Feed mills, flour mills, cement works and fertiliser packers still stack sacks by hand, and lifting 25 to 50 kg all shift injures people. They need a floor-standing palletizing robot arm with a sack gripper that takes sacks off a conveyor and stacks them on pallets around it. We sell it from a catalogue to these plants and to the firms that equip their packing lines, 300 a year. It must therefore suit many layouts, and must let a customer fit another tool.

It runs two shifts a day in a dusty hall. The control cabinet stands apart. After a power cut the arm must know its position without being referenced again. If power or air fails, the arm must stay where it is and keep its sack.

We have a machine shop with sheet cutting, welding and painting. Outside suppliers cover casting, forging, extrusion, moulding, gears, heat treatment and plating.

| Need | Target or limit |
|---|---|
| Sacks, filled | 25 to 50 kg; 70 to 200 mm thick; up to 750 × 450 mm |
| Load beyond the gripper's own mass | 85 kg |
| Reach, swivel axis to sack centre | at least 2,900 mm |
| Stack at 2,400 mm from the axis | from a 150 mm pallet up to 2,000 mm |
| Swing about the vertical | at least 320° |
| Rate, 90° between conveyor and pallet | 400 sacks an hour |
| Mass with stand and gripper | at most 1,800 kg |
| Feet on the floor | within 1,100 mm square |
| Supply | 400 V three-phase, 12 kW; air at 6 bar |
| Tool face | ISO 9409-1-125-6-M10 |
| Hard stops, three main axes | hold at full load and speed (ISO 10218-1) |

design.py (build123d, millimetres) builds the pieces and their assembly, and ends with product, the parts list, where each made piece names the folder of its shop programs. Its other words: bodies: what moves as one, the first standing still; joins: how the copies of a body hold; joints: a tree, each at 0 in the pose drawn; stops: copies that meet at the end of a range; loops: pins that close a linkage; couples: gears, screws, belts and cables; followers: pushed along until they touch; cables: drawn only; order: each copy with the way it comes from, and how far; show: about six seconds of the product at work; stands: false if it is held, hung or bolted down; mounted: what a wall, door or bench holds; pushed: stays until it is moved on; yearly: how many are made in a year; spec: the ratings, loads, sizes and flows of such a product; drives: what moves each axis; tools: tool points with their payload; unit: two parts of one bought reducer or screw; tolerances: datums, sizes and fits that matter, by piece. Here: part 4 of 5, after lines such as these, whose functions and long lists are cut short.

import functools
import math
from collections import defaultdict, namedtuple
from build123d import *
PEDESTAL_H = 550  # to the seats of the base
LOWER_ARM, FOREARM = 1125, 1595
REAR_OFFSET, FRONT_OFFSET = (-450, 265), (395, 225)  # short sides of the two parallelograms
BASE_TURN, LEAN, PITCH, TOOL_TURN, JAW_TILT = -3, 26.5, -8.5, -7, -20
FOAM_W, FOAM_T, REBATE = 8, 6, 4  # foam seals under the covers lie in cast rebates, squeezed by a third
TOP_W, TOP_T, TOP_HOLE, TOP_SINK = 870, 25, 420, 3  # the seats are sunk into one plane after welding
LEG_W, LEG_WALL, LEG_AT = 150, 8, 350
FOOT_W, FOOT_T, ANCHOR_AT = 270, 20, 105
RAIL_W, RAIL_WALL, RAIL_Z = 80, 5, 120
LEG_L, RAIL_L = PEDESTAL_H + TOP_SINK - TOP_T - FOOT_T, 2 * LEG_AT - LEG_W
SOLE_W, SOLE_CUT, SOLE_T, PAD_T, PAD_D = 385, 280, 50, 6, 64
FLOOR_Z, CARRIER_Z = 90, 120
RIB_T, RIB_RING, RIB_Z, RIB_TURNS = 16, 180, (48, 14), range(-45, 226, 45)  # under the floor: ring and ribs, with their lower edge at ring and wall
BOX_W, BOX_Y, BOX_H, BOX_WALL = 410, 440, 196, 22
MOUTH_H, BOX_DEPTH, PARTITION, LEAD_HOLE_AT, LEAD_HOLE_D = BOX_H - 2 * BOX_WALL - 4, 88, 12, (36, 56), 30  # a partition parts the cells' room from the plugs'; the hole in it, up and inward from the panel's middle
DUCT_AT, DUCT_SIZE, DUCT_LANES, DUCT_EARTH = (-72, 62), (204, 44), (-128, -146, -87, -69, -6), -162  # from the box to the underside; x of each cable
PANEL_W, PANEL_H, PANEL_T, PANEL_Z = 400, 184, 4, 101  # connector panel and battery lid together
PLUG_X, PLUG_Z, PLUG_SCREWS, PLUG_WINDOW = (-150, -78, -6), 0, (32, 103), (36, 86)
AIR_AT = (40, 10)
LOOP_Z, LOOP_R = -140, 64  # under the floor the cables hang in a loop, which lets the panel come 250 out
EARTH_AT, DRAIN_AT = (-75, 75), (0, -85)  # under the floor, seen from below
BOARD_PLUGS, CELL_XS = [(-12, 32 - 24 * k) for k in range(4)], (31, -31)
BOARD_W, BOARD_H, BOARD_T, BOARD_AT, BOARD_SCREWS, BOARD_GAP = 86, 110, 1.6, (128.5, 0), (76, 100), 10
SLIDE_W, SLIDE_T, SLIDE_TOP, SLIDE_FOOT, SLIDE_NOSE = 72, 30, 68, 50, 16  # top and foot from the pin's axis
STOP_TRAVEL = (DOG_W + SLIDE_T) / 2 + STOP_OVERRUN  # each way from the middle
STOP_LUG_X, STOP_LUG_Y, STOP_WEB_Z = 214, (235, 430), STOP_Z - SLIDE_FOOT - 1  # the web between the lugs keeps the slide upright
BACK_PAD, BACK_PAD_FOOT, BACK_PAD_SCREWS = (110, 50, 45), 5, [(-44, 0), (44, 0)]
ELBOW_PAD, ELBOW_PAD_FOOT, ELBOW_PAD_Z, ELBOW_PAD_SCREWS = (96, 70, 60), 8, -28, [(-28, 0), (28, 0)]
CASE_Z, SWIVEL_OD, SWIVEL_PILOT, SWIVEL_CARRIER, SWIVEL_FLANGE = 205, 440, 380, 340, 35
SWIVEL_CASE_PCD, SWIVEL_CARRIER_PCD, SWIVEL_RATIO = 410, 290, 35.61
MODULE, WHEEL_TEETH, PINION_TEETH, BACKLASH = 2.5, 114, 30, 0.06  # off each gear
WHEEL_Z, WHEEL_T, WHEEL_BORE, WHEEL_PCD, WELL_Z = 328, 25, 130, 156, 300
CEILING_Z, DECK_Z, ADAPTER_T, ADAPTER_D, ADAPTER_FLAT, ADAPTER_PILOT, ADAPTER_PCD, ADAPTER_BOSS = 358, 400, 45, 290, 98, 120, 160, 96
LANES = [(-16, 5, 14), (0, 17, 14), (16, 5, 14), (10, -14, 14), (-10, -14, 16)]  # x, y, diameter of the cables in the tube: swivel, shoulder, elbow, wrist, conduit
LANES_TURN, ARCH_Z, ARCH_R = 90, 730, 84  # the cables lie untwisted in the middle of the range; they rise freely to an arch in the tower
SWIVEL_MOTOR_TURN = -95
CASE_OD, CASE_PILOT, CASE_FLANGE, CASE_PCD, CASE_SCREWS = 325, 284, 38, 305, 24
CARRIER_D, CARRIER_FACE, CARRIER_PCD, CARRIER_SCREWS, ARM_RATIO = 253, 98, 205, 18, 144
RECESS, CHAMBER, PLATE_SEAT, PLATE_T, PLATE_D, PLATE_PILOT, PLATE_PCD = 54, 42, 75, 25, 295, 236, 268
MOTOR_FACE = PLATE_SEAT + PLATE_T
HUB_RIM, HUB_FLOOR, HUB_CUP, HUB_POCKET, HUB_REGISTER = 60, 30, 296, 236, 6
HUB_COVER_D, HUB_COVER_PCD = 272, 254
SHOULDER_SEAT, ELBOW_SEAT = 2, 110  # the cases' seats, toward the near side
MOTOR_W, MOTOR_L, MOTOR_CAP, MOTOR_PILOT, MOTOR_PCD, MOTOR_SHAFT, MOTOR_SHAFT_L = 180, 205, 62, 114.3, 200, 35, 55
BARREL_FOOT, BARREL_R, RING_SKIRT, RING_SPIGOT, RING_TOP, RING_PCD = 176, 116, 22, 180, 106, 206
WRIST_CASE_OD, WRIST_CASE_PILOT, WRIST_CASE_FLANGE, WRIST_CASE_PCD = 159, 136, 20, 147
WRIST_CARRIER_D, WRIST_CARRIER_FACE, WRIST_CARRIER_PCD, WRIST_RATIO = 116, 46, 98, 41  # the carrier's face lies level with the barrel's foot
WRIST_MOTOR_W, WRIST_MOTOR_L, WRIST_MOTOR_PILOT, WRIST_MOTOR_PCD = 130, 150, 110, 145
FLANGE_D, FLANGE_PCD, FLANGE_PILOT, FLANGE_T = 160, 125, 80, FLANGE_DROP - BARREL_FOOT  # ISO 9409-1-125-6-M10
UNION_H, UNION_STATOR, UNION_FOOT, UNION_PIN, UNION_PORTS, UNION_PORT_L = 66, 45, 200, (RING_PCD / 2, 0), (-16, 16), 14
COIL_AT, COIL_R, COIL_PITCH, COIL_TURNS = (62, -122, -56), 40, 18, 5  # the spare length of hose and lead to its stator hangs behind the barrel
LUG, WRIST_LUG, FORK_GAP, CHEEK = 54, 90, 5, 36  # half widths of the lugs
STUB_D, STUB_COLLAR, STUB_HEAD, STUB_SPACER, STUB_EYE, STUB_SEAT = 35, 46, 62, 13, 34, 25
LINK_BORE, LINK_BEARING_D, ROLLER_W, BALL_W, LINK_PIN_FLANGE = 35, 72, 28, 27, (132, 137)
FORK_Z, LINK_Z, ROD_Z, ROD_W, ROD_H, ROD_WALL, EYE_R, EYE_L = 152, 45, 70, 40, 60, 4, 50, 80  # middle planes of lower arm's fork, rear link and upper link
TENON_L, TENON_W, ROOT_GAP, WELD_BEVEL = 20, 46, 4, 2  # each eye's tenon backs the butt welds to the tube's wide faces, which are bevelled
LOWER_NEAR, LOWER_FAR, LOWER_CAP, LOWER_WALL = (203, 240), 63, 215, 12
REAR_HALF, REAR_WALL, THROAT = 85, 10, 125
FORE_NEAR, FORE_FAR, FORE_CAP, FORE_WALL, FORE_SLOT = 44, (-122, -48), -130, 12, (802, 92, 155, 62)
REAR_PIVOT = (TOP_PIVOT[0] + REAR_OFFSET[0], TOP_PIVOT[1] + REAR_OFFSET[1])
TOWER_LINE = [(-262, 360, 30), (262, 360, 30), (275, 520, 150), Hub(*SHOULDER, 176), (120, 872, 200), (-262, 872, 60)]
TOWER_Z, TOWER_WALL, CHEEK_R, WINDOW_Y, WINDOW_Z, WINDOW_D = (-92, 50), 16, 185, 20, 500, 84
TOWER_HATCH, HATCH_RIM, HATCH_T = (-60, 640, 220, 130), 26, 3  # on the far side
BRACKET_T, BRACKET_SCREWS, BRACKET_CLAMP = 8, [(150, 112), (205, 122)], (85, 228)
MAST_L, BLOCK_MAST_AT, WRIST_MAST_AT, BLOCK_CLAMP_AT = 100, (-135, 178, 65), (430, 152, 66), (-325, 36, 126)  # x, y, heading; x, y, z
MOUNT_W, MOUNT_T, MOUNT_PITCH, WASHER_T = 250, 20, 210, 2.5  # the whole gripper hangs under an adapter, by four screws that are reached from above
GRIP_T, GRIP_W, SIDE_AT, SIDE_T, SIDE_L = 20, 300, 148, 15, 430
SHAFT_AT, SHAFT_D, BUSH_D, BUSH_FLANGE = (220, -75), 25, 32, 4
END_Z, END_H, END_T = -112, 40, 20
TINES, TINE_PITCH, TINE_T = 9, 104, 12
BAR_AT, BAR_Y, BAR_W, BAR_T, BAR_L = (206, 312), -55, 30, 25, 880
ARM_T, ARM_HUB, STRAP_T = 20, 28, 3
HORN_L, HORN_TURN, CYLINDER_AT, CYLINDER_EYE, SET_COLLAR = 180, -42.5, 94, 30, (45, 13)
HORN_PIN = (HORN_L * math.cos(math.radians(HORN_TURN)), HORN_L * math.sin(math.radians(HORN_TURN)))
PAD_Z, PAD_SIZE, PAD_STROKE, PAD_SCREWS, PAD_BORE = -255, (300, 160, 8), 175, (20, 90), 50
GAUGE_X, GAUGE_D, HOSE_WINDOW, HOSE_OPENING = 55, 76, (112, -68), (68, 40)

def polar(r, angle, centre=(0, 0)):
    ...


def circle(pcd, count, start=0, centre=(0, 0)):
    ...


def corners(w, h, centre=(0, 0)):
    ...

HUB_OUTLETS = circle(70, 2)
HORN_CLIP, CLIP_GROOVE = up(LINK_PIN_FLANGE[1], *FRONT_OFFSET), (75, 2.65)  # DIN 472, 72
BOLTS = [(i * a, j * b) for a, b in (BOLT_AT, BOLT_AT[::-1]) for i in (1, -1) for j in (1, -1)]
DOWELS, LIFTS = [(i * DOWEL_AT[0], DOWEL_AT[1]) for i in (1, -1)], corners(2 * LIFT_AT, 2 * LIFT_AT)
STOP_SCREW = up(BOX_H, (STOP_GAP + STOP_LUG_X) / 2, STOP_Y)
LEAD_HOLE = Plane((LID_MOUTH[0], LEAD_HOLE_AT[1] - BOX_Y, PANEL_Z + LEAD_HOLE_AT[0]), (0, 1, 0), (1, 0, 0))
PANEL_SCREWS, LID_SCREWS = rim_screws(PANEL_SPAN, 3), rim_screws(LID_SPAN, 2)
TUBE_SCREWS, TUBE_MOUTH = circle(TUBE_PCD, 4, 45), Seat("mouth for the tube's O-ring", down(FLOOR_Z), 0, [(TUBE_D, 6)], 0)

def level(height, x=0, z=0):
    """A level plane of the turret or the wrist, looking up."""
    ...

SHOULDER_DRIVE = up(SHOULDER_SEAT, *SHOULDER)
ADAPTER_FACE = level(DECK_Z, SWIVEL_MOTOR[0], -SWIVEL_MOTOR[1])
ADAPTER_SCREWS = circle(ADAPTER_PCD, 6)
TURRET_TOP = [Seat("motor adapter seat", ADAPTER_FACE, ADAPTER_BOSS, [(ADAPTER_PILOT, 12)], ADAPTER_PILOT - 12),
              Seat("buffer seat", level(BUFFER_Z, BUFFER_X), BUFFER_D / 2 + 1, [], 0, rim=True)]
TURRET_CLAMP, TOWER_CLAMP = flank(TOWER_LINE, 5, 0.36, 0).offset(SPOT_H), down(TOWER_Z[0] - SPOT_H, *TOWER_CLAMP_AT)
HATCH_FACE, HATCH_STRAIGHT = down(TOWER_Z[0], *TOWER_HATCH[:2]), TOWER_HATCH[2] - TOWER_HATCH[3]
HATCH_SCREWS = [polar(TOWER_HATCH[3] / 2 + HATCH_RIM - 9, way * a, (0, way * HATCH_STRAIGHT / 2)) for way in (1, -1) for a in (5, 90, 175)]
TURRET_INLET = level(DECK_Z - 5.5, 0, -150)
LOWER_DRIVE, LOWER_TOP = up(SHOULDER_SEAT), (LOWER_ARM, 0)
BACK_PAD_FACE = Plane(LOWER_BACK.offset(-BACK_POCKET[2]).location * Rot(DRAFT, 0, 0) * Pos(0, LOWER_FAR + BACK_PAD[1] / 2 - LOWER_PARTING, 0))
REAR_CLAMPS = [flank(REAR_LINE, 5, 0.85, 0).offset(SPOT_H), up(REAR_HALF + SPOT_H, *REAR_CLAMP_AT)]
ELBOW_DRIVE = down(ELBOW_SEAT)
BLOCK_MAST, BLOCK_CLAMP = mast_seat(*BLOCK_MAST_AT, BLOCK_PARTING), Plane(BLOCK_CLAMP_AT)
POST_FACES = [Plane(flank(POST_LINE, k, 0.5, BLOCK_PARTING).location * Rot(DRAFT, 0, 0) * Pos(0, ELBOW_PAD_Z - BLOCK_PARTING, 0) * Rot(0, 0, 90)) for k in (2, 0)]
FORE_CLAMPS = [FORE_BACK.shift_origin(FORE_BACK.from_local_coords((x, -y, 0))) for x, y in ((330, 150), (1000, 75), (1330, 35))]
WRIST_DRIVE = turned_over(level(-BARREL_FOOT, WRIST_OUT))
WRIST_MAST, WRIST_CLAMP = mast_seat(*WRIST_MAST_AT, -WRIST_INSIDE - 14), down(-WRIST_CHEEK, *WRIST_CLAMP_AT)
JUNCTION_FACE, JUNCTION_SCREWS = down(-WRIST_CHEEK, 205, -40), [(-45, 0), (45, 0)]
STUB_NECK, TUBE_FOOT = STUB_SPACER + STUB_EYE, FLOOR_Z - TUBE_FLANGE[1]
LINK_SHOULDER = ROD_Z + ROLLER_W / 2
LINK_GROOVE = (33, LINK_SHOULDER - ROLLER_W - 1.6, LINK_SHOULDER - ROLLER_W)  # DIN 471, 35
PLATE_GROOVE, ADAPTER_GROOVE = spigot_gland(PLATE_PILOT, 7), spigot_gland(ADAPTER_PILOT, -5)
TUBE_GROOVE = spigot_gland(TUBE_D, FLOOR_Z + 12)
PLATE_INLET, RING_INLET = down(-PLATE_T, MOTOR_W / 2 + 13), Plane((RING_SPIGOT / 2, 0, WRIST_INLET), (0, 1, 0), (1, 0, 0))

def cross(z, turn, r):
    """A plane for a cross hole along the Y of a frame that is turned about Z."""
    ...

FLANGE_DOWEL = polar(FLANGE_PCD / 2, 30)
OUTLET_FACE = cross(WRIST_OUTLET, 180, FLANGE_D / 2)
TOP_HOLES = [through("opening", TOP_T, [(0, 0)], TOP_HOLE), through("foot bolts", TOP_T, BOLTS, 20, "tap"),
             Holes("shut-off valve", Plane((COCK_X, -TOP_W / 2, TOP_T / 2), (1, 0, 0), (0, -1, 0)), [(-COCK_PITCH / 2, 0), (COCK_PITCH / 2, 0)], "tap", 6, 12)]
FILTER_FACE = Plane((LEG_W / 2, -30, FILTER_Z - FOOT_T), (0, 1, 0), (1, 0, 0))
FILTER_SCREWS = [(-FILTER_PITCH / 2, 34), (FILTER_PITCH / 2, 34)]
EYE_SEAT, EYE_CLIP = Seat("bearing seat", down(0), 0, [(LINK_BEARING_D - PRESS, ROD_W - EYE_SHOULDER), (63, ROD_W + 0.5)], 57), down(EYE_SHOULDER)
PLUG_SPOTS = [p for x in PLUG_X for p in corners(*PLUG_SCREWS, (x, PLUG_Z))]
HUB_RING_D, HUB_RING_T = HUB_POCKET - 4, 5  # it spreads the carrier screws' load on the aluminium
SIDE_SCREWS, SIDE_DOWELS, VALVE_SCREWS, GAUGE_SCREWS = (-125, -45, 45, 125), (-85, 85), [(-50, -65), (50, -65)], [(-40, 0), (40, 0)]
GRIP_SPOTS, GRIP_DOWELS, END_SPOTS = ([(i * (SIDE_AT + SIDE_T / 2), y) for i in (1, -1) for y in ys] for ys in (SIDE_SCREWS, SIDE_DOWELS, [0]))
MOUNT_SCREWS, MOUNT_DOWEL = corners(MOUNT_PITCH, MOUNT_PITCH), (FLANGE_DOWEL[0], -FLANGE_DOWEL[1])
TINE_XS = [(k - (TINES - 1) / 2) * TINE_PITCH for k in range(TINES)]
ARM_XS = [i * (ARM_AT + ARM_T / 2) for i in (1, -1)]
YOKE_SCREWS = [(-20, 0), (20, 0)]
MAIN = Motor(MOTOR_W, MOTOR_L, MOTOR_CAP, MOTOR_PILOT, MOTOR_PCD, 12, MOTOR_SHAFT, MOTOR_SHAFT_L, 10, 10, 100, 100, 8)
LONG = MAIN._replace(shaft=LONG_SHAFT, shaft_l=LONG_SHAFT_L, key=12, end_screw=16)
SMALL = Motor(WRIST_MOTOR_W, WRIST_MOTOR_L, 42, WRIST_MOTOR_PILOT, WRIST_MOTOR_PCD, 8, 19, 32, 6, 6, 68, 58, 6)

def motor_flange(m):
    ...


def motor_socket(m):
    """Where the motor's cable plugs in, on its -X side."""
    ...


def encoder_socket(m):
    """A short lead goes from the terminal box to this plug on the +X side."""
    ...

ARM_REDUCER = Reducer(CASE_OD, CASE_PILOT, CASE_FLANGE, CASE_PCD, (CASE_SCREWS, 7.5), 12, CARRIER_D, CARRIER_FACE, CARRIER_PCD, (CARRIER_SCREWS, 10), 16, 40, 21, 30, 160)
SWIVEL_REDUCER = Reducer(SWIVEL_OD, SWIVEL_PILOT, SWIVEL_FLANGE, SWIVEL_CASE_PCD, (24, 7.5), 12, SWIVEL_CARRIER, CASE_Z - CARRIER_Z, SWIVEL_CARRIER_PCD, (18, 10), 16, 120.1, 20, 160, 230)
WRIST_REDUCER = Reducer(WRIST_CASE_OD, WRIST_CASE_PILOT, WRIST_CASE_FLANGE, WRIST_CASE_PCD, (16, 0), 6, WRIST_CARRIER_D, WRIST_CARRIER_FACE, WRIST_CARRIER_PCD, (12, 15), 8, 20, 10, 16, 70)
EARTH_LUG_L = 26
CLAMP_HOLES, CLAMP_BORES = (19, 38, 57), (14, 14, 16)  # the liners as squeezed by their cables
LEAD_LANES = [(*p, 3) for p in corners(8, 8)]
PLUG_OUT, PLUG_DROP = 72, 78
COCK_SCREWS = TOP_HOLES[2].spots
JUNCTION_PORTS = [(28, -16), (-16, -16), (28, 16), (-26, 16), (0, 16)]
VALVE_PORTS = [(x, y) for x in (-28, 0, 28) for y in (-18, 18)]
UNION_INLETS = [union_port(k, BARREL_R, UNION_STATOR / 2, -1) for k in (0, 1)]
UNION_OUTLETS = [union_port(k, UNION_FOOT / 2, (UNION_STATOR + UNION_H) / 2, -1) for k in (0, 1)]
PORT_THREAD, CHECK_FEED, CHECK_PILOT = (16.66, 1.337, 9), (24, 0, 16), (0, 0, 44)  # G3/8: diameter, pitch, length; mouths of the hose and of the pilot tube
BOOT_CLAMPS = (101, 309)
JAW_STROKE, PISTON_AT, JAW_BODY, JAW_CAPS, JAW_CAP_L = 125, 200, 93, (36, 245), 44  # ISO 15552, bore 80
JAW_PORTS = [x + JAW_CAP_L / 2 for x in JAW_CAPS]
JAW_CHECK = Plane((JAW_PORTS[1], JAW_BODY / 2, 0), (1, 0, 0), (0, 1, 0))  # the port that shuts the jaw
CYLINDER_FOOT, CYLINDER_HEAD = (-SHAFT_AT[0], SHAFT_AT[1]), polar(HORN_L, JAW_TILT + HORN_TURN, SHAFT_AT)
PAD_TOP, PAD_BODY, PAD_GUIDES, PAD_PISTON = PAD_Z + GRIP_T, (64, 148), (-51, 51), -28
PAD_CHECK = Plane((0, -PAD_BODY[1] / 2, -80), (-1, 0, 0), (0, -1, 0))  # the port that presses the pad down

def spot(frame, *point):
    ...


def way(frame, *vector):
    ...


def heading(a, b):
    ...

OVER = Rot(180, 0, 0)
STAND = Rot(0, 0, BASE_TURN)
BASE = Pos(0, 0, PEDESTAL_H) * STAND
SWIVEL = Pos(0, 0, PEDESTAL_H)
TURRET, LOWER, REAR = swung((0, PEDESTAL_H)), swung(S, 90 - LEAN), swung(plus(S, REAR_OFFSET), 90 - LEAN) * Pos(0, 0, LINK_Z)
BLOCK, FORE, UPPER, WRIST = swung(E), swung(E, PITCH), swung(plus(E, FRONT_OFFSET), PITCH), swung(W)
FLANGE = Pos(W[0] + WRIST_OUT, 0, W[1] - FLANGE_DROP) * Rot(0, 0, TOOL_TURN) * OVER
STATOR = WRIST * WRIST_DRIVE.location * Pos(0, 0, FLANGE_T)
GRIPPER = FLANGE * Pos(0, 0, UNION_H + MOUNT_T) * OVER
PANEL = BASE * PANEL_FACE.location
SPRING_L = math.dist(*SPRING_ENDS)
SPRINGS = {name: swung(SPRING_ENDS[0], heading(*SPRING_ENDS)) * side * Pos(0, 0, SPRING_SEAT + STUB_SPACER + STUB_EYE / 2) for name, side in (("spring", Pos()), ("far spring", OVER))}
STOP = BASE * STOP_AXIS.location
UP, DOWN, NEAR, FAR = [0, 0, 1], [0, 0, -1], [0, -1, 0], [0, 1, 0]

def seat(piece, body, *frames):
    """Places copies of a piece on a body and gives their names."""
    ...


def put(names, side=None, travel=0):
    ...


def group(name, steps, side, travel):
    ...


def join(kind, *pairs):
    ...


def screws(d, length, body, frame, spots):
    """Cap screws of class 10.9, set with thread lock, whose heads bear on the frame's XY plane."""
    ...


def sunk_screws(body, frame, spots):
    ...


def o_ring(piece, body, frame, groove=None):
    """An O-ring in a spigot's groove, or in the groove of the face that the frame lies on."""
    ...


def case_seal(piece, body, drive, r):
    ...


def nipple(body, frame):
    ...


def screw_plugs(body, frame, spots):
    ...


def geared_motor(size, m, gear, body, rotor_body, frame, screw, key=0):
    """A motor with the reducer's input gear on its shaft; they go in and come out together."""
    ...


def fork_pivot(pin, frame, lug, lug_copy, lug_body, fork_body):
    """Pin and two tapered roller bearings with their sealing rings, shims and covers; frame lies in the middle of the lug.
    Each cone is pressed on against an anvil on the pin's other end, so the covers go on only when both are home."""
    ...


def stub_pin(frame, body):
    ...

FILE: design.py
def upper_link():
    """The welded link with a bearing in each eye; then a pin is drawn through each horn into its bearing."""
    ends, eye_z = (UPPER, UPPER * Pos(FOREARM, 0) * Rot(0, 0, 180)), ROD_Z - ROD_W / 2
    eyes = seat("Upper link eye", "upper link", *[end * Pos(0, 0, eye_z) for end in ends])
    tube = seat("Upper link tube", "upper link", UPPER * Plane((EYE_L, 0, ROD_Z), (0, 1, 0), (1, 0, 0)).location)
    join("weld", (eyes, tube))  # MAG, all round: through the wall on the wide faces, fillets on the narrow ones
    link, pins = [put(tube), *[put([eye], way(end, -1, 0, 0), 2 * TENON_L) for eye, end in zip(eyes, ends)]], []
    for eye, end, kind, width, horn, body, frame in zip(eyes, ends, ("ball", "roller"), (BALL_W, ROLLER_W), ("Elbow block-1", "Wrist housing-1"), ("elbow block", "wrist"), (BLOCK, WRIST)):
        at, back = frame * Pos(*FRONT_OFFSET), end * Pos(0, 0, LINK_SHOULDER - width)
        inner, outer, pin = seat(f"Link {kind} bearing inner ring", body, back), seat(f"Link {kind} bearing outer ring", "upper link", back), seat("Link pin", body, at)
        join("press", (outer, [eye]), (pin, inner + [horn]))
        shim = lambda piece, on: [put(seat(piece, on, back * OVER), FAR, 10)] if width < ROLLER_W else []
        link += [put(inner + outer, FAR, 50), *shim("Link eye shim", "upper link"), put(seat("Circlip", "upper link", end * Pos(0, 0, eye_z) * EYE_CLIP.location), FAR, 10)]
        pins += [put(pin, NEAR, 100), put(seat("Circlip", body, frame * HORN_CLIP.location), NEAR, 20), *shim("Link pin shim", body), put(seat("Link pin circlip", body, at * Pos(0, 0, LINK_GROOVE[2]) * OVER), FAR, 10)]
    return [*group("upper link", link, UP, 200), *pins]


def arm_drive(drive, housing_body, arm_body, rotor_body, arm_turn):
    """Reducer, motor plate and motor of axis 2 or 3."""
    at_motor, at_plate, out, back = drive * Pos(0, 0, -MOTOR_FACE), drive * Pos(0, 0, -PLATE_SEAT), way(drive), way(drive * OVER)
    reducer = seat("Arm reducer case", housing_body, drive) + seat("Arm reducer carrier", arm_body, drive * Rot(0, 0, arm_turn))
    plate = [put(seat("Motor plate", housing_body, at_plate)), put(o_ring("Motor plate O-ring", housing_body, at_plate, PLATE_GROOVE), out, 15),
             put(o_ring("Motor O-ring", housing_body, at_motor * OVER), back, 10), nipple(housing_body, at_plate * PLATE_INLET.location)]
    return [*group(f"{arm_body} reducer", [put(reducer), case_seal("Arm case O-ring", housing_body, drive, ARM_REDUCER)], out, 220), screws(12, 60, housing_body, drive * Pos(0, 0, CASE_FLANGE), circle(CASE_PCD, CASE_SCREWS, 7.5)),
            *group(f"{rotor_body} plate", plate, back, 60), screws(10, 40, housing_body, at_motor * OVER, circle(PLATE_PCD, 8, 22.5)),
            *group(f"{arm_body} motor", geared_motor("Main", MAIN, "Arm reducer input gear", housing_body, rotor_body, at_motor, 40), back, 100),
            screws(12, 35, housing_body, at_motor * OVER * Pos(0, 0, motor_flange(MAIN)), circle(MOTOR_PCD, 4, 45)),
            put(o_ring("Arm carrier O-ring", arm_body, drive * Pos(0, 0, CARRIER_FACE)), out, 10)]


def arm_hub(drive, body, cap, ring_t=0):
    """Carrier screws, on a steel ring in aluminium, grease outlets and cover in an arm's hub."""
    floor, out, spots = drive * Pos(0, 0, CARRIER_FACE + HUB_FLOOR), way(drive), circle(CARRIER_PCD, CARRIER_SCREWS, 10)
    rings = [put(seat("Hub ring", body, floor), out, 130)] if ring_t else []
    return [*rings, screws(16, 55 + ring_t, body, floor * Pos(0, 0, ring_t), spots), screw_plugs(body, floor * Pos(0, 0, -4), HUB_OUTLETS),
            put(seat("Hub cover", body, drive * Pos(0, 0, cap)), out, 20), sunk_screws(body, drive * Pos(0, 0, cap + 6), circle(HUB_COVER_PCD, 6))]


def clamp(body, frame):
    return put(seat("Cable clamp", body, frame) + seat("Cable clamp cap", body, frame), way(frame), 25)


def swivel_stop():
    """The slide with its tubes is held between the lugs, and the pin is pushed through."""
    at = STOP * Pos(0, 0, STOP_TRAVEL)
    slide, sides = seat("Stop slide", "stop slide", at), [at * over * Pos(0, 0, SLIDE_T / 2) for over in (Pos(), OVER)]
    tubes = seat("Crush tube", "stop slide", *sides)
    join("press", (tubes, slide))
    return [*group("stop slide", [put(slide), *[put([tube], way(side), 2 * SLIDE_NOSE) for tube, side in zip(tubes, sides)]], way(STOP, 1, 0, 0), 100),
            put(seat("Stop pin", "base", STOP), way(STOP), 2 * STOP_LUG_X), screws(8, 70, "base", BASE * STOP_SCREW.location, [(0, 0)])]


def foam(piece, body, face, casting):
    """A self-adhesive seal in the rebate under a cover."""
    seal = seat(piece, body, face * Pos(0, 0, -REBATE))
    join("glue", (seal, casting))
    return put(seal, way(face), 15)


def mast(body, frame, spacers, top):
    return [*[put(seat("Cable mast", body, frame * Pos(0, 0, k * MAST_L)), way(frame), 25) for k in range(spacers)], clamp(body, top)]


def pedestal():
    quarters = [STAND * Rot(0, 0, 90 * k) for k in range(4)]
    feet = seat("Pedestal foot", "base", *[q * Pos(LEG_AT, -LEG_AT) for q in quarters])
    legs = seat("Pedestal leg", "base", *[q * Pos(LEG_AT, -LEG_AT, FOOT_T) * Rot(0, 0, 180 * (k > 0)) for k, q in enumerate(quarters)])
    rails = seat("Pedestal rail", "base", *[q * Plane((-RAIL_L / 2, 20 - LEG_AT - LEG_W / 2 + RAIL_W / 2, RAIL_Z), (0, 1, 0), (1, 0, 0)).location for q in quarters])
    top = seat("Pedestal top", "base", STAND * Pos(0, 0, PEDESTAL_H + TOP_SINK - TOP_T))
    join("weld", (legs, top), *[([legs[k]], [feet[k], rails[k], rails[(k + 1) % 4]]) for k in range(4)])  # MAG fillet welds
    dowels = seat("Base dowel", "base", *[BASE * Pos(*p, -16) for p in DOWELS])
    join("press", (dowels, top))
    return [put(feet), put(legs, UP, 50), put(rails, UP, 480), put(top, UP, 50), put(dowels, UP, 25)]


def swivel_motor():
    """The adapter, and the motor with the pinion on its shaft."""
    at_adapter = TURRET * ADAPTER_FACE.location
    at_motor, key = at_adapter * Pos(0, 0, ADAPTER_T) * OVER, -(SWIVEL_MOTOR_TURN + 180 + 180 / PINION_TEETH)
    adapter = [put(seat("Swivel adapter", "turret", at_adapter)), put(o_ring("Small O-ring", "turret", at_adapter, ADAPTER_GROOVE), DOWN, 20), put(o_ring("Motor O-ring", "turret", at_motor * OVER), UP, 10)]
    return [*group("swivel adapter", adapter, UP, 30), screws(10, 50, "turret", at_adapter * Pos(0, 0, ADAPTER_T - 10.5), ADAPTER_SCREWS),
            {"group": "swivel motor", "steps": geared_motor("Swivel", LONG, "Swivel pinion", "turret", "swivel rotor", at_motor, 35, key)}, {"put": ["@swivel motor"], "path": [[0, 0, 145], [0, -300, 0]]},
            screws(12, 35, "turret", at_motor * OVER * Pos(0, 0, motor_flange(LONG)), circle(MOTOR_PCD, 4, 45))]


def swivel():
    # The turret lies upside down on a bench until base and tube are on it, and is then turned over; here all goes in from below
    drive = SWIVEL * Pos(0, 0, CASE_Z) * OVER
    gear = SWIVEL * Rot(0, 0, SWIVEL_MOTOR_TURN)
    turret, seal = seat("Turret", "turret", TURRET), seat("Swivel lip seal", "turret", SWIVEL * Pos(0, 0, CEILING_Z + 18))
    centre, base, tube = seat("Swivel reducer centre gear", "centre gear", gear), seat("Base", "base", BASE), seat("Cable tube", "base", BASE)
    inner, outer = seat("Centre bearing inner ring", "centre gear", SWIVEL * Pos(0, 0, CEILING_Z)), seat("Centre bearing outer ring", "turret", SWIVEL * Pos(0, 0, CEILING_Z))
    join("press", (seal, turret), (inner, centre))
    reducer = [put(seat("Swivel reducer case", "turret", drive) + seat("Swivel reducer carrier", "base", BASE * Pos(0, 0, CASE_Z) * OVER) + centre),
               case_seal("Swivel case O-ring", "turret", drive, SWIVEL_REDUCER),
               put(seat("Swivel wheel", "centre gear", gear * Pos(0, 0, WHEEL_Z)), UP, 80), screws(8, 30, "centre gear", gear * Pos(0, 0, WHEEL_Z + WHEEL_T - 8.5), circle(WHEEL_PCD, 6)), put(inner + outer, UP, 30)]
    unit = [put(turret), put(seal, DOWN, 220), *group("swivel reducer", reducer, DOWN, 220), screws(12, 55, "turret", drive * Pos(0, 0, SWIVEL_FLANGE), circle(SWIVEL_CASE_PCD, 24, 7.5)),
            put(o_ring("Swivel carrier O-ring", "base", BASE * Pos(0, 0, CARRIER_Z) * OVER), DOWN, 10), put(base, DOWN, 120),
            screws(16, 55, "base", UNDER_FLOOR, circle(SWIVEL_CARRIER_PCD, 18, 10)), screw_plugs("base", UNDER_FLOOR, [DRAIN_AT]),
            put(seat("Earth lug", "base", UNDER_FLOOR * Pos(*EARTH_AT)), DOWN, 10), put(seat("Earth lock washer", "base", UNDER_FLOOR * Pos(*EARTH_AT, 1.5)), DOWN, 10),
            screws(6, 12, "base", UNDER_FLOOR * Pos(0, 0, 2.2), [EARTH_AT]),
            *group("cable tube", [put(tube), put(o_ring("Tube O-ring", "base", BASE, TUBE_GROOVE), UP, 300)], DOWN, 420), screws(6, 16, "base", BASE * Pos(0, 0, TUBE_FOOT) * OVER, TUBE_SCREWS)]
    bushes = seat("Tube cable bush", "base", BASE * Rot(0, 0, LANES_TURN) * Pos(0, 0, FLOOR_Z - 2)), seat("Window cable bush", "turret", WINDOW)
    join("press", (bushes[0], tube), (bushes[1], turret))
    unit += [put(bushes[0], DOWN, 30), put(bushes[1], way(WINDOW), 30)]
    hatch = TURRET * HATCH_FACE.location
    return [*group("swivel", unit, UP, 60), put(seat("Foot washer", "base", *[BASE * Pos(*p, SOLE_T + 3) for p in BOLTS]), UP, 10), screws(20, 80, "base", BASE * Pos(0, 0, SOLE_T + 6), BOLTS),
            *swivel_motor(), *swivel_stop(),
            foam("Hatch seal", "turret", hatch, turret), put(seat("Hatch cover", "turret", hatch), FAR, 20), screws(6, 16, "turret", hatch * Pos(0, 0, HATCH_T), HATCH_SCREWS),
            put(seat("Buffer", "turret", TURRET * TURRET_TOP[1].plane.location), UP, 30), clamp("turret", TURRET * TURRET_CLAMP.location), clamp("turret", TOWER_CLIP), nipple("turret", TURRET * TURRET_INLET.location)]


def connector_panel():
    outside, inside = PANEL * Pos(0, 0, PANEL_T), PANEL * Pos(*BOARD_AT, PANEL_T) * OVER
    lid, standoffs = seat("Battery lid", "base", PANEL), seat("Standoff", "base", *[inside * Pos(*p) for p in corners(*BOARD_SCREWS)])
    join("press", (standoffs, lid))
    cells = [put(lid), put(standoffs, way(outside), 20), put(seat("Battery board", "base", inside * Pos(0, 0, BOARD_GAP)), way(inside), 20), screws(3, 8, "base", inside * Pos(0, 0, BOARD_GAP + BOARD_T), corners(*BOARD_SCREWS))]
    plugs = [put(seat("Connector panel", "base", PANEL)), put(seat("Harness plug", "base", *[outside * Pos(x, PLUG_Z) for x in PLUG_X]), way(outside), 30), screws(4, 10, "base", outside * Pos(0, 0, 5), PLUG_SPOTS),
             put(seat("Air inlet", "base", outside * Pos(*AIR_AT)), way(outside), 25), put(seat("Air inlet nut", "base", PANEL * Pos(*AIR_AT) * OVER), way(inside), 20)]
    bush, leads = seat("Duct cable bush", "base", PANEL * Pos(DUCT_AT[0], DUCT_AT[1] - PANEL_Z, -BOX_DEPTH - 16)), seat("Lead bush", "base", LEAD_BUSH)
    valve, handle = seat("Shut-off valve", "base", COCK), seat("Shut-off valve handle", "base", COCK)
    join("press", (bush + leads, ["Base-1"]), (handle, valve))
    return [put(bush, way(outside), 120), put(leads, way(LEAD_BUSH), 20), foam("Panel seal", "base", PANEL, ["Base-1"]), foam("Lid seal", "base", PANEL, ["Base-1"]),
            *group("connector panel", plugs, way(outside), 60), *group("battery lid", cells, way(outside), 60), screws(6, 12, "base", outside, PANEL_SCREWS + LID_SCREWS),
            put(seat("Air filter", "base", FILTER), way(FILTER), 20), screws(6, 12, "base", FILTER * Pos(0, 0, 4), FILTER_SCREWS),
            put(valve + handle, way(COCK), 20), screws(6, 12, "base", COCK * Pos(0, 0, 4), COCK_SCREWS)]


def shoulder():
    bracket, pad = REAR * Pos(0, 0, REAR_HALF), LOWER * BACK_PAD_FACE.location
    return [*arm_drive(TURRET * SHOULDER_DRIVE.location, "turret", "lower arm", "shoulder rotor", 90 - LEAN),
            put(seat("Lower arm", "lower arm", LOWER), NEAR, 80), *arm_hub(LOWER * LOWER_DRIVE.location, "lower arm", LOWER_CAP - SHOULDER_SEAT),
            put(seat("Stop pad", "lower arm", pad), way(pad), 20), screws(6, 16, "lower arm", pad * Pos(0, 0, BACK_PAD_FOOT), BACK_PAD_SCREWS),
            put(seat("Rear link", "rear link", REAR), UP, 250), *fork_pivot("Pivot pin", REAR, LUG, ["Turret-1"], "turret", "rear link"),
            put(seat("Cable bracket", "rear link", bracket), NEAR, 20), screws(6, 16, "rear link", bracket * Pos(0, 0, BRACKET_T), BRACKET_SCREWS),
            clamp("rear link", BRACKET_CLIP), *[clamp("rear link", REAR * plane.location) for plane in REAR_CLAMPS]]


def elbow():
    block, stops = seat("Elbow block", "elbow block", BLOCK), [BLOCK * face.location for face in POST_FACES]
    unit = [put(block), *[step for stop in stops for step in (put(seat("Stop block", "elbow block", stop), way(stop), 10), screws(8, 20, "elbow block", stop * Pos(0, 0, ELBOW_PAD_FOOT), ELBOW_PAD_SCREWS))],
            *arm_drive(BLOCK * ELBOW_DRIVE.location, "elbow block", "forearm", "elbow rotor", -PITCH)]
    return [*group("elbow", unit, way(LOWER, 1, 0, 0), 260),
            *fork_pivot("Pivot pin", LOWER * Pos(*LOWER_TOP, FORK_Z), LUG, block, "elbow block", "lower arm"), *fork_pivot("Pivot pin", REAR * Pos(*LOWER_TOP), LUG, block, "elbow block", "rear link"),
            put(seat("Forearm", "forearm", FORE), FAR, 80), *arm_hub(FORE * ELBOW_DRIVE.location, "forearm", ELBOW_SEAT - FORE_CAP, HUB_RING_T),
            clamp("elbow block", BLOCK * BLOCK_CLAMP.location), *mast("elbow block", BLOCK * BLOCK_MAST.location, 1, BLOCK_CLIP), *[clamp("forearm", FORE * plane.location) for plane in FORE_CLAMPS]]


def wrist():
    foot, output = WRIST * WRIST_DRIVE.location, FLANGE * Pos(0, 0, -FLANGE_T)
    drive, at_motor, box = foot * Pos(0, 0, -WRIST_CARRIER_FACE), foot * Pos(0, 0, -RING_TOP) * Rot(0, 0, 180), WRIST * JUNCTION_FACE.location
    ring_, pin = seat("Wrist ring", "wrist", foot), seat("Flange dowel", "wrist", foot * Pos(*UNION_PIN, RING_SKIRT - 14))
    join("press", (pin, ring_))
    reducer = seat("Wrist reducer case", "wrist", drive) + seat("Wrist reducer carrier", "gripper", output * Pos(0, 0, -WRIST_CARRIER_FACE))
    unit = [put(ring_), put(pin, DOWN, 20), *group("wrist reducer", [put(reducer), case_seal("Wrist case O-ring", "wrist", drive, WRIST_REDUCER)], DOWN, 110),
            screws(6, 35, "wrist", drive * Pos(0, 0, WRIST_CASE_FLANGE), circle(WRIST_CASE_PCD, 16)), put(o_ring("Small O-ring", "wrist", at_motor * OVER), UP, 10)]
    hand = [put(seat("Wrist housing", "wrist", WRIST)), *group("wrist drive", unit, DOWN, 120), screws(8, 30, "wrist", foot * Pos(0, 0, RING_SKIRT - 8.5), circle(RING_PCD, 8, 22.5)), nipple("wrist", foot * RING_INLET.location),
            *group("wrist motor", geared_motor("Wrist", SMALL, "Wrist reducer input gear", "wrist", "wrist rotor", at_motor, 30), UP, 350), screws(8, 25, "wrist", at_motor * OVER * Pos(0, 0, motor_flange(SMALL)), circle(WRIST_MOTOR_PCD, 4, 45)),
            put(o_ring("Wrist carrier O-ring", "gripper", output), DOWN, 10),
            put(seat("Tool flange", "gripper", output), DOWN, 30), screws(8, 30, "gripper", output * Pos(0, 0, FLANGE_T - 8.5), circle(WRIST_CARRIER_PCD, 12, 15)),
            put(seat("Outlet plug", "gripper", output * OUTLET_FACE.location), way(output * OUTLET_FACE.location), 50),
            put(seat("Junction box", "wrist", box), FAR, 20), screws(6, 50, "wrist", box * Pos(0, 0, 38), JUNCTION_SCREWS), clamp("wrist", WRIST * WRIST_CLAMP.location), *mast("wrist", WRIST * WRIST_MAST.location, 3, WRIST_CLIP)]
    return [*group("wrist", hand, [1, 0, 0], 200), *fork_pivot("Wrist pin", WRIST, WRIST_LUG, ["Forearm-1"], "forearm", "wrist"), *upper_link()]


def tool_mount():
    """The feed-through and the gripper's adapter, under six long screws."""
    rotor, dowel = seat("Feed-through rotor", "gripper", FLANGE), seat("Flange dowel", "gripper", FLANGE * Pos(*FLANGE_DOWEL, -11))
    adapter, pilots = seat("Gripper adapter", "gripper", GRIPPER), seat("Centring ring", "gripper", GRIPPER) + seat("Adapter dowel", "gripper", GRIPPER * Pos(*MOUNT_DOWEL, -10))
    join("press", (dowel, ["Tool flange-1"]), (pilots, adapter))  # the dowels are m6 in H7
    return [put(dowel, DOWN, 20), put(rotor + seat("Feed-through stator", "wrist", STATOR), DOWN, 30),
            *group("gripper adapter", [put(adapter), put(pilots, DOWN, 40)], DOWN, 30), screws(10, 90, "gripper", GRIPPER * OVER * Pos(0, 0, -10.5), circle(FLANGE_PCD, 6))]


def balancer(name, frame):
    """A gas spring goes in empty, and is charged through its valve once both its pins are tight."""
    ends = [(frame * Pos(x, 0, -STUB_SPACER - STUB_EYE / 2), body) for x, body in ((0, "turret"), (SPRING_L, "rear link"))]
    spring = [*seat("Gas spring rod", f"{name} rod", frame), *seat("Gas spring boot", f"{name} rod", frame), *seat("Gas spring boot clamp", f"{name} rod", *[frame * Pos(x, 0) for x in BOOT_CLAMPS]),
              *seat("Gas spring tube", f"{name} tube", frame), *seat("Gas spring head", f"{name} tube", frame)]
    rings = [copy for end, body in ends for copy in seat("Gas spring eye ring", body, end * Pos(0, 0, STUB_SPACER))]
    return [put([copy for end, body in ends for copy in seat("Stub spacer", body, end)], way(frame), 20), put(spring + rings, way(frame), 120), *[step for end, body in ends for step in stub_pin(end, body)]]


OTHER = {"far": "near", "near": "far"}


def jaw_frames(side):
    """The frame of one side plate (X across the sack, Y up, Z along the shafts), of its jaw and of its cylinder."""
    plane = GRIPPER * Rot(0, 0, 0 if side == "far" else 180) * Plane.YZ.location
    return plane, plane * Pos(*SHAFT_AT) * Rot(0, 0, JAW_TILT), plane * Pos(*CYLINDER_FOOT, CYLINDER_AT) * Rot(0, 0, heading(CYLINDER_FOOT, CYLINDER_HEAD))


def gripper_side(side):
    plane = jaw_frames(side)[0]
    plate = seat("Side plate", "gripper", plane * Pos(0, 0, SIDE_AT))
    bushes = seat("Jaw bush", "gripper", *[plane * Pos(i * SHAFT_AT[0], SHAFT_AT[1], SIDE_AT + SIDE_T) for i in (1, -1)])
    join("press", (bushes, plate))
    steps = [put(plate), put(bushes, way(plane), 30)]
    if side == "near":
        steps.append(put(seat("Grommet", "gripper", plane * Pos(*HOSE_WINDOW, SIDE_AT)), way(plane), 25))
    return group(f"{side} side plate", steps, DOWN, 30)


def check_frame(side):
    """The pilot check valve of a cylinder, with its banjo toward its hose."""
    if side == "pad":
        return GRIPPER * Pos(0, 0, -GRIP_T) * PAD_CHECK.location
    return jaw_frames(side)[2] * JAW_CHECK.location * Rot(0, 0, {"near": -37, "far": 180}[side])


def check_valve(side, body):
    return put(seat("Pilot check valve", body, check_frame(side)), way(check_frame(side)), 15)


def jaw_cylinder(side):
    frame = jaw_frames(side)[2]
    unit = seat("Jaw cylinder barrel", f"{side} barrel", frame) + seat("Jaw cylinder rod", f"{side} rod", frame)
    return group(f"{side} cylinder", [put(unit), check_valve(side, f"{side} barrel")], DOWN, 280)


def jaw(side):
    plane, frame, _ = jaw_frames(side)
    body, out, back, steps, rods = f"{side} jaw", way(plane), way(plane * OVER), [], []
    for at, eye in (((0, 0), -CYLINDER_AT), (HORN_PIN, CYLINDER_AT)):  # the shaft through the other cylinder's foot, the tie rod through this one's head
        along = frame * Pos(*at) * Rot(0, 0, HORN_TURN)
        rod = seat("Jaw shaft", body, along)
        collars = seat("Set collar", body, *[along * Pos(0, 0, eye) * over * Pos(0, 0, CYLINDER_EYE / 2 + 0.5) for over in (Pos(), OVER)])
        join("clamp", (collars, rod))
        steps += [put(collars, way(plane, 1, 0, 0), 60), put(rod, out, 400)]
        rods.append((rod, along))
    for z in ARM_XS:
        arm = seat("Jaw arm", body, frame * Pos(0, 0, z - ARM_T / 2))
        steps.append(put(arm, out if z > 0 else back, 30))
        for rod, along in rods:
            pin = seat("Cross pin", body, along * cross(z, 0, -25).location)
            join("press", (pin, arm + rod))
            steps.append(put(pin, way(along, 0, -1, 0), 60))
    top = frame * Plane((0, BAR_Y, 0), (0, 0, 1), (0, 1, 0)).location  # X along the bars, Y toward the tips, Z out of their backs
    strap = top * Pos(TINE_XS[0 if side == "far" else -1], 0, 0) * Rot(0, 0, 90)
    free = TINE_XS[1:] if side == "far" else TINE_XS[:-1]
    rake = [put(seat("Jaw bar", body, *[top * Pos(0, y, -BAR_T) for y in BAR_AT])), put(seat("Tine", body, *[frame * Pos(0, 0, x - TINE_T / 2) for x in TINE_XS]), way(top * OVER), 20),
            screws(6, 40, body, top, [(x, y) for x in free for y in BAR_AT]), put(seat("Jaw strap", body, strap), way(top), 10), screws(6, 40, body, strap * Pos(0, 0, STRAP_T), [(x, 0) for x in BAR_AT])]
    return [*steps, *group(f"{side} rake", rake, way(top * OVER), 30), screws(8, 45, body, top * Pos(0, 0, -BAR_T) * OVER, [(x, -y) for x in ARM_XS for y in BAR_AT])]

def gripper():
    """It is built on the bench, and goes on and comes off as a whole."""
    under, pad = GRIPPER * Pos(0, 0, -GRIP_T), GRIPPER * Pos(0, 0, PAD_Z - PAD_SIZE[2])
    plate, side_dowels = seat("Gripper plate", "gripper", under), seat("Side dowel", "gripper", *[GRIPPER * Pos(*p, -GRIP_T - 12) for p in GRIP_DOWELS])
    join("press", (side_dowels, plate), (side_dowels[:2], ["Side plate-1"]), (side_dowels[2:], ["Side plate-2"]))
    unit = [put(plate), *gripper_side("far"), *gripper_side("near"), screws(8, 35, "gripper", GRIPPER, GRIP_SPOTS), put(side_dowels, UP, 45),
            put(seat("Pad cylinder barrel", "gripper", under) + seat("Pad cylinder rod", "pad", under), DOWN, 280),
            screws(6, 30, "gripper", under * OVER * Pos(0, 0, 12), corners(2 * PAD_SCREWS[0], 2 * PAD_SCREWS[1])), check_valve("pad", "gripper"),
            *jaw_cylinder("far"), *jaw_cylinder("near"), *jaw("far"), *jaw("near"),
            *[step for end in END_BARS for step in (put(seat("End bar", "gripper", end), way(end), 20), screws(8, 35, "gripper", end * Pos(0, 0, END_T), END_SPOTS))],
            put(seat("Pressure gauge", "gripper", END_BARS[0]), UP, 60), screws(8, 35, "gripper", END_BARS[0] * Pos(0, 0, END_T), GAUGE_SCREWS),
            put(seat("Valve block", "gripper", VALVES), way(VALVES), 20), screws(6, 60, "gripper", VALVES * Pos(0, 0, 48), [(x, 0) for x, y in VALVE_SCREWS]),
            put(seat("Sack pad", "pad", pad), DOWN, 20), sunk_screws("pad", pad * OVER, YOKE_SCREWS)]
    bolts = [{"put": seat(piece, "gripper", *[GRIPPER * Pos(x, y, z) for x, y in MOUNT_SCREWS if side * y > 0]), "path": [[0, 0, 50], way(GRIPPER, 0, side * 150, 0)]}
             for piece, z in (("Adapter washer", MOUNT_T), ("Screw M12x40", MOUNT_T + WASHER_T)) for side in (1, -1)]
    return [*group("gripper", unit, DOWN, 30), *bolts]


UNDER_FLOOR, LEAD_BUSH = BASE * Pos(0, 0, FLOOR_Z) * OVER, BASE * LEAD_HOLE.offset(-PARTITION - 2).location
FILTER = STAND * Pos(LEG_AT, -LEG_AT, FOOT_T) * FILTER_FACE.location
BRACKET_CLIP = REAR * Pos(*BRACKET_CLAMP, REAR_HALF + BRACKET_T) * Rot(0, 0, LEAN)
BLOCK_CLIP, WRIST_CLIP = BLOCK * BLOCK_MAST.location * Pos(0, 0, MAST_L) * Rot(0, 0, 60), WRIST * WRIST_MAST.location * Pos(0, 0, 3 * MAST_L)
WINDOW = SWIVEL * Plane((TOWER_LINE[0][0] + TOWER_WALL, WINDOW_Y, WINDOW_Z), (0, 0, 1), (-1, 0, 0)).location
COCK = STAND * Pos(0, 0, PEDESTAL_H + TOP_SINK - TOP_T) * TOP_HOLES[2].plane.location
TOWER_CLIP = TURRET * TOWER_CLAMP.location * Rot(0, 0, -35)
END_BARS = [GRIPPER * Rot(0, 0, turn) * Plane((0, -SIDE_L, END_Z), (1, 0, 0), (0, -1, 0)).location for turn in (0, 180)]
VALVES = jaw_frames("near")[0] * Pos(0, VALVE_SCREWS[0][1], SIDE_AT + SIDE_T)
ORDER = [*pedestal(), *swivel(), *shoulder(), *elbow(), *wrist(), *[step for name, frame in SPRINGS.items() for step in balancer(name, frame)], *connector_panel(), *tool_mount(), *gripper()]


# ================================================================ cables and hoses
def via(body, frame, point, along=None):
    return [body, spot(frame, *point), along and way(frame, *along)]


def cable(d, finish, *stops):
    """A stop without a direction takes it from its neighbours."""
    unit = lambda a, b: (Vector(b[1]) - Vector(a[1])).normalized()
    ways = [Vector(s[2]) if s[2] else unit(stops[k - 1], s) + unit(s, stops[k + 1]) for k, s in enumerate(stops)]
    return {"d": d, "finish": finish, "through": [[body, at, [round(v, 4) for v in along.normalized()]] for (body, at, _), along in zip(stops, ways)]}


def held(body, frame, lane, sense=1):
    return via(body, frame, (0, 0, CLAMP_HOLES[lane]), (sense, 0, 0))


def plugged(body, frame, m):
    return via(body, frame, motor_socket(m), (1, 0, 0))


def riser(lane, plug, height):
    """From a plug through the duct and the service loop, up the cable tube, and freely over an arch in the tower to its window: 1.2 m for half a turn each way."""
    x, y, _ = LANES[lane]
    tube, duct, fall = BASE * Rot(0, 0, LANES_TURN), DUCT_LANES[lane], -2 * ARCH_R - x
    return [via("base", BASE, (PLUG_X[plug], PLUG_BACK, height), (0, 1, 0)), via("base", BASE, (duct, DUCT_Y, DUCT_AT[1]), (0, 1, 0)), via("base", BASE, (duct * 0.3 - y, -RIB_RING - 10, 20 - x / 2), (-duct / 180, 1, -0.5)),
            via("base", tube, (-2 * LOOP_R - x, y, LOOP_Z + LOOP_R), DOWN), via("base", tube, (-LOOP_R, y, LOOP_Z - x), (1, 0, 0)), via("base", tube, (x, y, LOOP_Z + LOOP_R), UP),
            via("base", tube, (x, y, FLOOR_Z - 6), UP), via("base", tube, (x, y, FLOOR_Z + 14), UP),
            via("turret", SWIVEL, (x, y, ARCH_Z), UP), via("turret", SWIVEL, (-ARCH_R, y + WINDOW_Y / 2, ARCH_Z + ARCH_R + x), (-1, 0, 0)), via("turret", SWIVEL, (fall, y + WINDOW_Y, ARCH_Z), DOWN),
            via("turret", SWIVEL, (fall, y + WINDOW_Y, WINDOW_Z + 78), DOWN), *[via("turret", WINDOW, (x, y, z), (0, 0, 1)) for z in (0, 16)]]


def up_the_arm(lane):
    """From the turret's window along the rear link, and past the end of its top pivot to the elbow block's tail."""
    step = CLAMP_HOLES[lane] - CLAMP_HOLES[0]
    return [via("turret", SWIVEL, (-318 - step, 14, WINDOW_Z + 72), UP), held("turret", TURRET * TURRET_CLAMP.location, lane, -1), via("turret", TURRET, (-320 - step, 880, 290 + step)), held("rear link", BRACKET_CLIP, lane),
            via("rear link", REAR, (330, 232 + step / 2, 75 + step)), held("rear link", REAR * REAR_CLAMPS[0].location, lane, -1), via("rear link", REAR, (780, 128 + step / 2, 82 + step)), held("rear link", REAR * REAR_CLAMPS[1].location, lane),
            via("elbow block", BLOCK, (REAR_PIVOT[0] - 32, REAR_PIVOT[1] + 22, 215 + step)), held("elbow block", BLOCK * BLOCK_CLAMP.location, lane)]


def along_the_forearm(lane):
    """Over the mast and, with a loop for axis 3, down the forearm's far side; then, with a loop for the wrist's pivot, to the wrist's far cheek."""
    step = CLAMP_HOLES[lane] - CLAMP_HOLES[1]
    return [via("elbow block", BLOCK, (-205 - step, 130, 175 + step)), via("elbow block", BLOCK, (-135 - step, 262, 150 + step)), held("elbow block", BLOCK_CLIP, lane),
            via("elbow block", BLOCK, (-90, 290 + step, -110 - step)), via("elbow block", BLOCK, (-85 - step, 70, -215 - step)), via("forearm", FORE, (90, 10 - step, -225 - step)), *[held("forearm", FORE * plane.location, lane) for plane in FORE_CLAMPS],
            via("wrist", WRIST, (-70, -25, -215 - step), (1, -0.1, -0.15)), held("wrist", WRIST * WRIST_CLAMP.location, lane)]


def box_port(k, sense):
    return via("wrist", WRIST * JUNCTION_FACE.location, (*JUNCTION_PORTS[k], 50), (0, 0, sense))


def spiral(d, finish, k):
    """From the junction box to the feed-through's stator; both ends and the coil stay with the wrist, 25 above all that turns."""
    drop = k * COIL_PITCH / 2
    hang = WRIST * level(COIL_AT[1] - drop, COIL_AT[0], COIL_AT[2]).location
    turns = [via("wrist", hang, (*polar(COIL_R, 90 * n + 90), -COIL_PITCH * n / 4), (*polar(COIL_R, 90 * n + 180), -COIL_PITCH / math.tau)) for n in range(4 * COIL_TURNS + 3)]
    return cable(d, finish, box_port(3 + k, 1), via("wrist", WRIST, (168 + 3 * drop, -104 - drop, -216), (-0.4, -1, 0.1)), *turns, via("wrist", STATOR * UNION_INLETS[k].location, (0, 0, 0), DOWN))


def feed(d, finish, k):
    """From the feed-through's rotor over the adapter's edge to the valve block."""
    port = FLANGE * UNION_OUTLETS[k].location
    return cable(d, finish, via("gripper", port, (0, 0, 0), UP), via("gripper", port, (0, 0, 30), UP), via("gripper", VALVES, (-UNION_PORTS[k], 38, 24), (0, -1, 0)))


def gripper_lines():
    """From the valve block two hoses and a lead to each cylinder, and a hose to the gauge; a pilot tube from each cylinder's other port to its check valve."""
    plane, _, near = jaw_frames("near")
    far, at = jaw_frames("far")[2], functools.partial(via, "gripper", plane)
    gate = lambda i, j: at((HOSE_WINDOW[0] + 14 * (i - 1.5), HOSE_WINDOW[1] + 11 * (j - 1), SIDE_AT + SIDE_T / 2), (0, 0, -1))
    tee = lambda side, frame, u, w: via(f"{side} barrel", frame, (JAW_PORTS[0] - 9 * u, JAW_BODY / 2 + 10, -9 * w), (u, 0, w))
    switch = lambda side, frame, x: via(f"{side} barrel", frame, (x, JAW_BODY / 2 - 3, 0), (0, -1, 0))
    pad = lambda y, z=0: at((PAD_BODY[1] / 2, y, z), (-1, 0, 0))
    check = lambda side, mouth, along: via("gripper" if side == "pad" else f"{side} barrel", check_frame(side), mouth, along)
    shut = lambda side: check(side, CHECK_FEED, (-1, 0, 0))
    runs = [(8, 5, (0, 2), [at((50, -44, 112), (-1, 0, -0.1)), tee("near", near, -1, 0)]), (8, 4, (0, 0), [shut("near")]),
            (8, 1, (2, 2), [at((124, -48, 0), (0, 0, -1)), tee("far", far, 0, 1)]), (8, 3, (1, 2), [at((102, -52, 0), (0, 0, -1)), at((50, -62, -88), (-1, -0.2, -0.2)), shut("far")]),
            (6, 0, (3, 1), [at((120, -82, 90), (-0.3, -0.3, -1)), shut("pad")]), (6, 2, (2, 0), [at((124, -112, 70), (0, -0.8, -1)), at((118, -170, 14), (-0.2, -1, -0.4)), pad(-210)])]
    hoses = []
    for d, k, lane, run in runs:
        start, end = via("gripper", VALVES, (*VALVE_PORTS[k], 60), (0, 0, 1)), gate(*lane)
        across = Vector(end[1]) - Vector(start[1])
        across -= Vector(way(plane)) * across.dot(Vector(way(plane)))
        hoses.append(cable(d, "black plastic", start, ["gripper", list(Vector(start[1]) + across / 2 + Vector(way(plane)) * across.length * 0.5), list(across)], end, *run))
    pilots = [[check(side, CHECK_PILOT, UP), via(f"{side} barrel", frame, (JAW_PORTS[1] - 22, JAW_BODY / 2 + CHECK_PILOT[2] + 14, -8), (-1, -0.2, -0.4)),
               via(f"{side} barrel", frame, (JAW_PORTS[0] + 60, JAW_BODY / 2 + 10, -26), (-1, 0, 0)), tee(side, frame, -0.8, 0.6)] for side, frame in (("near", near), ("far", far))]
    pilots.append([check("pad", CHECK_PILOT, UP), at((136, -125, -12), (0, -1, -0.2)), pad(-210, -14)])
    signals = [((0, 1), [at((66, -56, 128), (-1, 0.1, -0.2)), at((-6, -56, 118), (-1, -0.3, -0.3)), switch("near", near, 200)]), ((1, 1), [at((92, -66, 0), (0, 0, -1)), at((60, -46, -70)), switch("far", far, 200)]),
               ((1, 0), [at((104, -130, 50), (-0.1, -0.5, -1)), pad(-160, 14)]), ((3, 2), [at((200, -44, 60), (1, 0, -0.6)), via("gripper", END_BARS[0], (GAUGE_X, 0, -24), (0, 0, 1))])]
    return [*hoses, *[cable(4, "black plastic", *run) for run in pilots],
            *[cable(4, "grey plastic" if k < 3 else "black plastic", at((65, -84 + 12 * k, SIDE_AT + SIDE_T + 18 + 7 * k), (1, 0, 0)), gate(*lane), *run) for k, (lane, run) in enumerate(signals)]]


def base_lines():
    """The controller's cables and the shop's air along the floor; air from the filter through the shut-off valve to the inlet and on into the conduit; the earth; the battery board's leads."""
    outside, board = PANEL * Pos(0, 0, PANEL_T), PANEL * Pos(*BOARD_AT, PANEL_T) * OVER * Pos(0, 0, BOARD_GAP + BOARD_T)
    drops = [cable(22, "#3c3e48 rubber", via("base", outside, (x, PLUG_Z - PLUG_DROP, PLUG_OUT), (0, -1, 0)), via("base", STAND, (24 * k - 255, -465, 290), DOWN), via("base", STAND, (24 * k - 180, -330, 11), (0.1, 1, 0)),
                   via("base", STAND, (24 * k - 180, 480, 11), (0, 1, 0))) for k, x in enumerate(PLUG_X)]
    floor = lambda off: [via("base", STAND, (off - 110, 480, 6), (0, -1, 0)), via("base", STAND, (60, 20 + off, 6)), via("base", STAND, (390, off - 110, 6), (1, -0.3, 0))]
    air = [cable(12, "#3c3e48 rubber", *floor(0), via("base", STAND, (465, -225, 200), UP), via("base", STAND, (459, -235, 340), UP), via("base", FILTER, (57, 0, 34), (-1, 0, 0))),
           cable(5, "grey plastic", *floor(14), via("base", STAND, (482, -240, 200), (0, -0.3, 1)), via("base", FILTER, (42, -56, 34), (0, 1, 0))),
           cable(10, "yellow plastic", via("base", FILTER, (-18, 0, 34), (-1, 0, 0)), via("base", STAND, (405, -462, 475)), via("base", COCK, (16, 0, 19), (-1, 0, 0))),
           cable(10, "yellow plastic", via("base", COCK, (-16, 0, 19), (-1, 0, 0)), via("base", STAND, (110, -468, 552), (-1, 0, 0.3)), via("base", outside, (AIR_AT[0], AIR_AT[1] - 30, 27), (0, 1, 0))),
           cable(10, "yellow plastic", via("base", outside, (*AIR_AT, -14), (0, 0, -1)), via("base", BASE, (22, -392, 87), (-1, 0.3, -0.9)), via("base", BASE, (DUCT_LANES[4], DUCT_Y, DUCT_AT[1]), (0, 1, 0)))]
    earth = cable(5, "#9bb52a plastic", via("base", BASE, (PLUG_X[0], PLUG_BACK, 110), (0, 1, 0)), via("base", BASE, (DUCT_EARTH, DUCT_Y, DUCT_AT[1]), (0, 1, 0)), via("base", BASE, (-112, -185, 30), (0.3, 1, -0.6)),
                  via("base", BASE, (-104, -148, -60), DOWN), via("base", BASE, (-92, -128, LOOP_Z + 30), (1, 1, 0)), via("base", BASE, (-76, -126, -60), UP), via("base", BASE, (-75, -128, 55), UP),
                  via("base", UNDER_FLOOR, (EARTH_AT[0], EARTH_AT[1] + EARTH_LUG_L, 3.6), (0, -1, 0)))
    slack = lambda k, x, z, along: via("base", PANEL, (BOARD_AT[0] + x, z, -42 - 6 * k), along)  # it lets the lid come 150 out
    leads = [cable(3, "red plastic", via("base", board, (*at, 7), (0, 0, 1)), slack(k, -34, -at[1] / 2 - 28, (0, -1, 0)), slack(k, 4, -64, (1, 0, 0)), slack(k, 42, 0, (0, 1, 0)), slack(k, 4, 56, (-1, 0, 0)),
                   *[via("base", LEAD_BUSH, (x, y, z), DOWN) for z in (16, 0)], via("base", BASE, (PLUG_X[k // 2], PLUG_BACK, PANEL_Z + 20 + 5 * k), (0, -1, 0))) for k, (at, (x, y, _)) in enumerate(zip(BOARD_PLUGS, LEAD_LANES))]
    return [*drops, *air, earth, *leads]


def encoder_lead(body, frame):
    """Round a main motor's +Y side, from its terminal box to the encoder's plug."""
    at, (x, _, z), r = functools.partial(via, body, frame), encoder_socket(MAIN), MOTOR_W / 2 + 6
    return cable(8, POWER, at((x, 0, z), (1, 0, 0)), at((x + 52, 20, z + 55), (0, 0.4, 1)), at((x - 20, r, z + 88), (-1, 0.1, -0.1)), at((-r + 20, r, z + 10), (-1, -0.1, -0.6)), at((-r - 2, 30, 40 - MOTOR_L), (0, -1, 0)))


# Supplies, from the controller's cabinet, which is left out:
# - 400 V three-phase, through a 32 A breaker and the main contactor to four servo drivers, whose joint draw the controller caps at 12 kW; the stop buttons open the contactor, drop the brakes and cut the dump valve.
# - Earth: a lead of its own from plug 1 to the base, and a core to each motor's frame.
# - 24 V, fused at 6 A: four brakes (0.9 A each, on the drivers' brake outputs).
# - 24 V, fused at 1 A: the dump valve and three valves (0.1 A each), and six reed switches (on the controller's inputs).
# - 5 V, 1 A from the drivers: four absolute encoders; with the power off two fused 3.6 V cells on the battery board keep their count (J1 to J4, one lead each to the plug of its motor).
#   Either cell does so alone, and they are changed one after the other, under their own lid.
# - Air, 6 bar: dump valve, filter, shut-off valve, inlet, conduit, junction box, feed-through, valves, cylinders. Without 24 V the valves stay as they are and the dump valve vents the line,
#   but a pilot check valve in each cylinder's port shuts its air in: jaws and pad keep their grip wherever they stand, until the other port gets air or the valve is released by hand.
#   The end locks also keep the jaws open or shut.
# Swivel, shoulder and elbow motor: a driver of 17 A rated and 42 A peak each; one hybrid cable of 14 each (4 x 2.5 mm2, brake pair, encoder pairs; it bears 180 degrees of twist a metre) from plug 1, 1 and 2.
# Wrist motor: a driver of 5.4 A rated and 14 A peak; hybrid cable of 14 (4 x 1.5 mm2, brake, encoder) from plug 2 to the junction box, and one of 12 from there.
# Valves and reed switches: 14 x 0.25 mm2 from plug 3, laid round the air hose of 10 in the white conduit; from the junction box to the feed-through's slip rings, and on to the valve block. The dump valve has a lead of its own.
PLUG_BACK, DUCT_Y, POWER = 19 - PANEL_T - BOX_Y, BOX_DEPTH - BOX_Y, "black rubber"
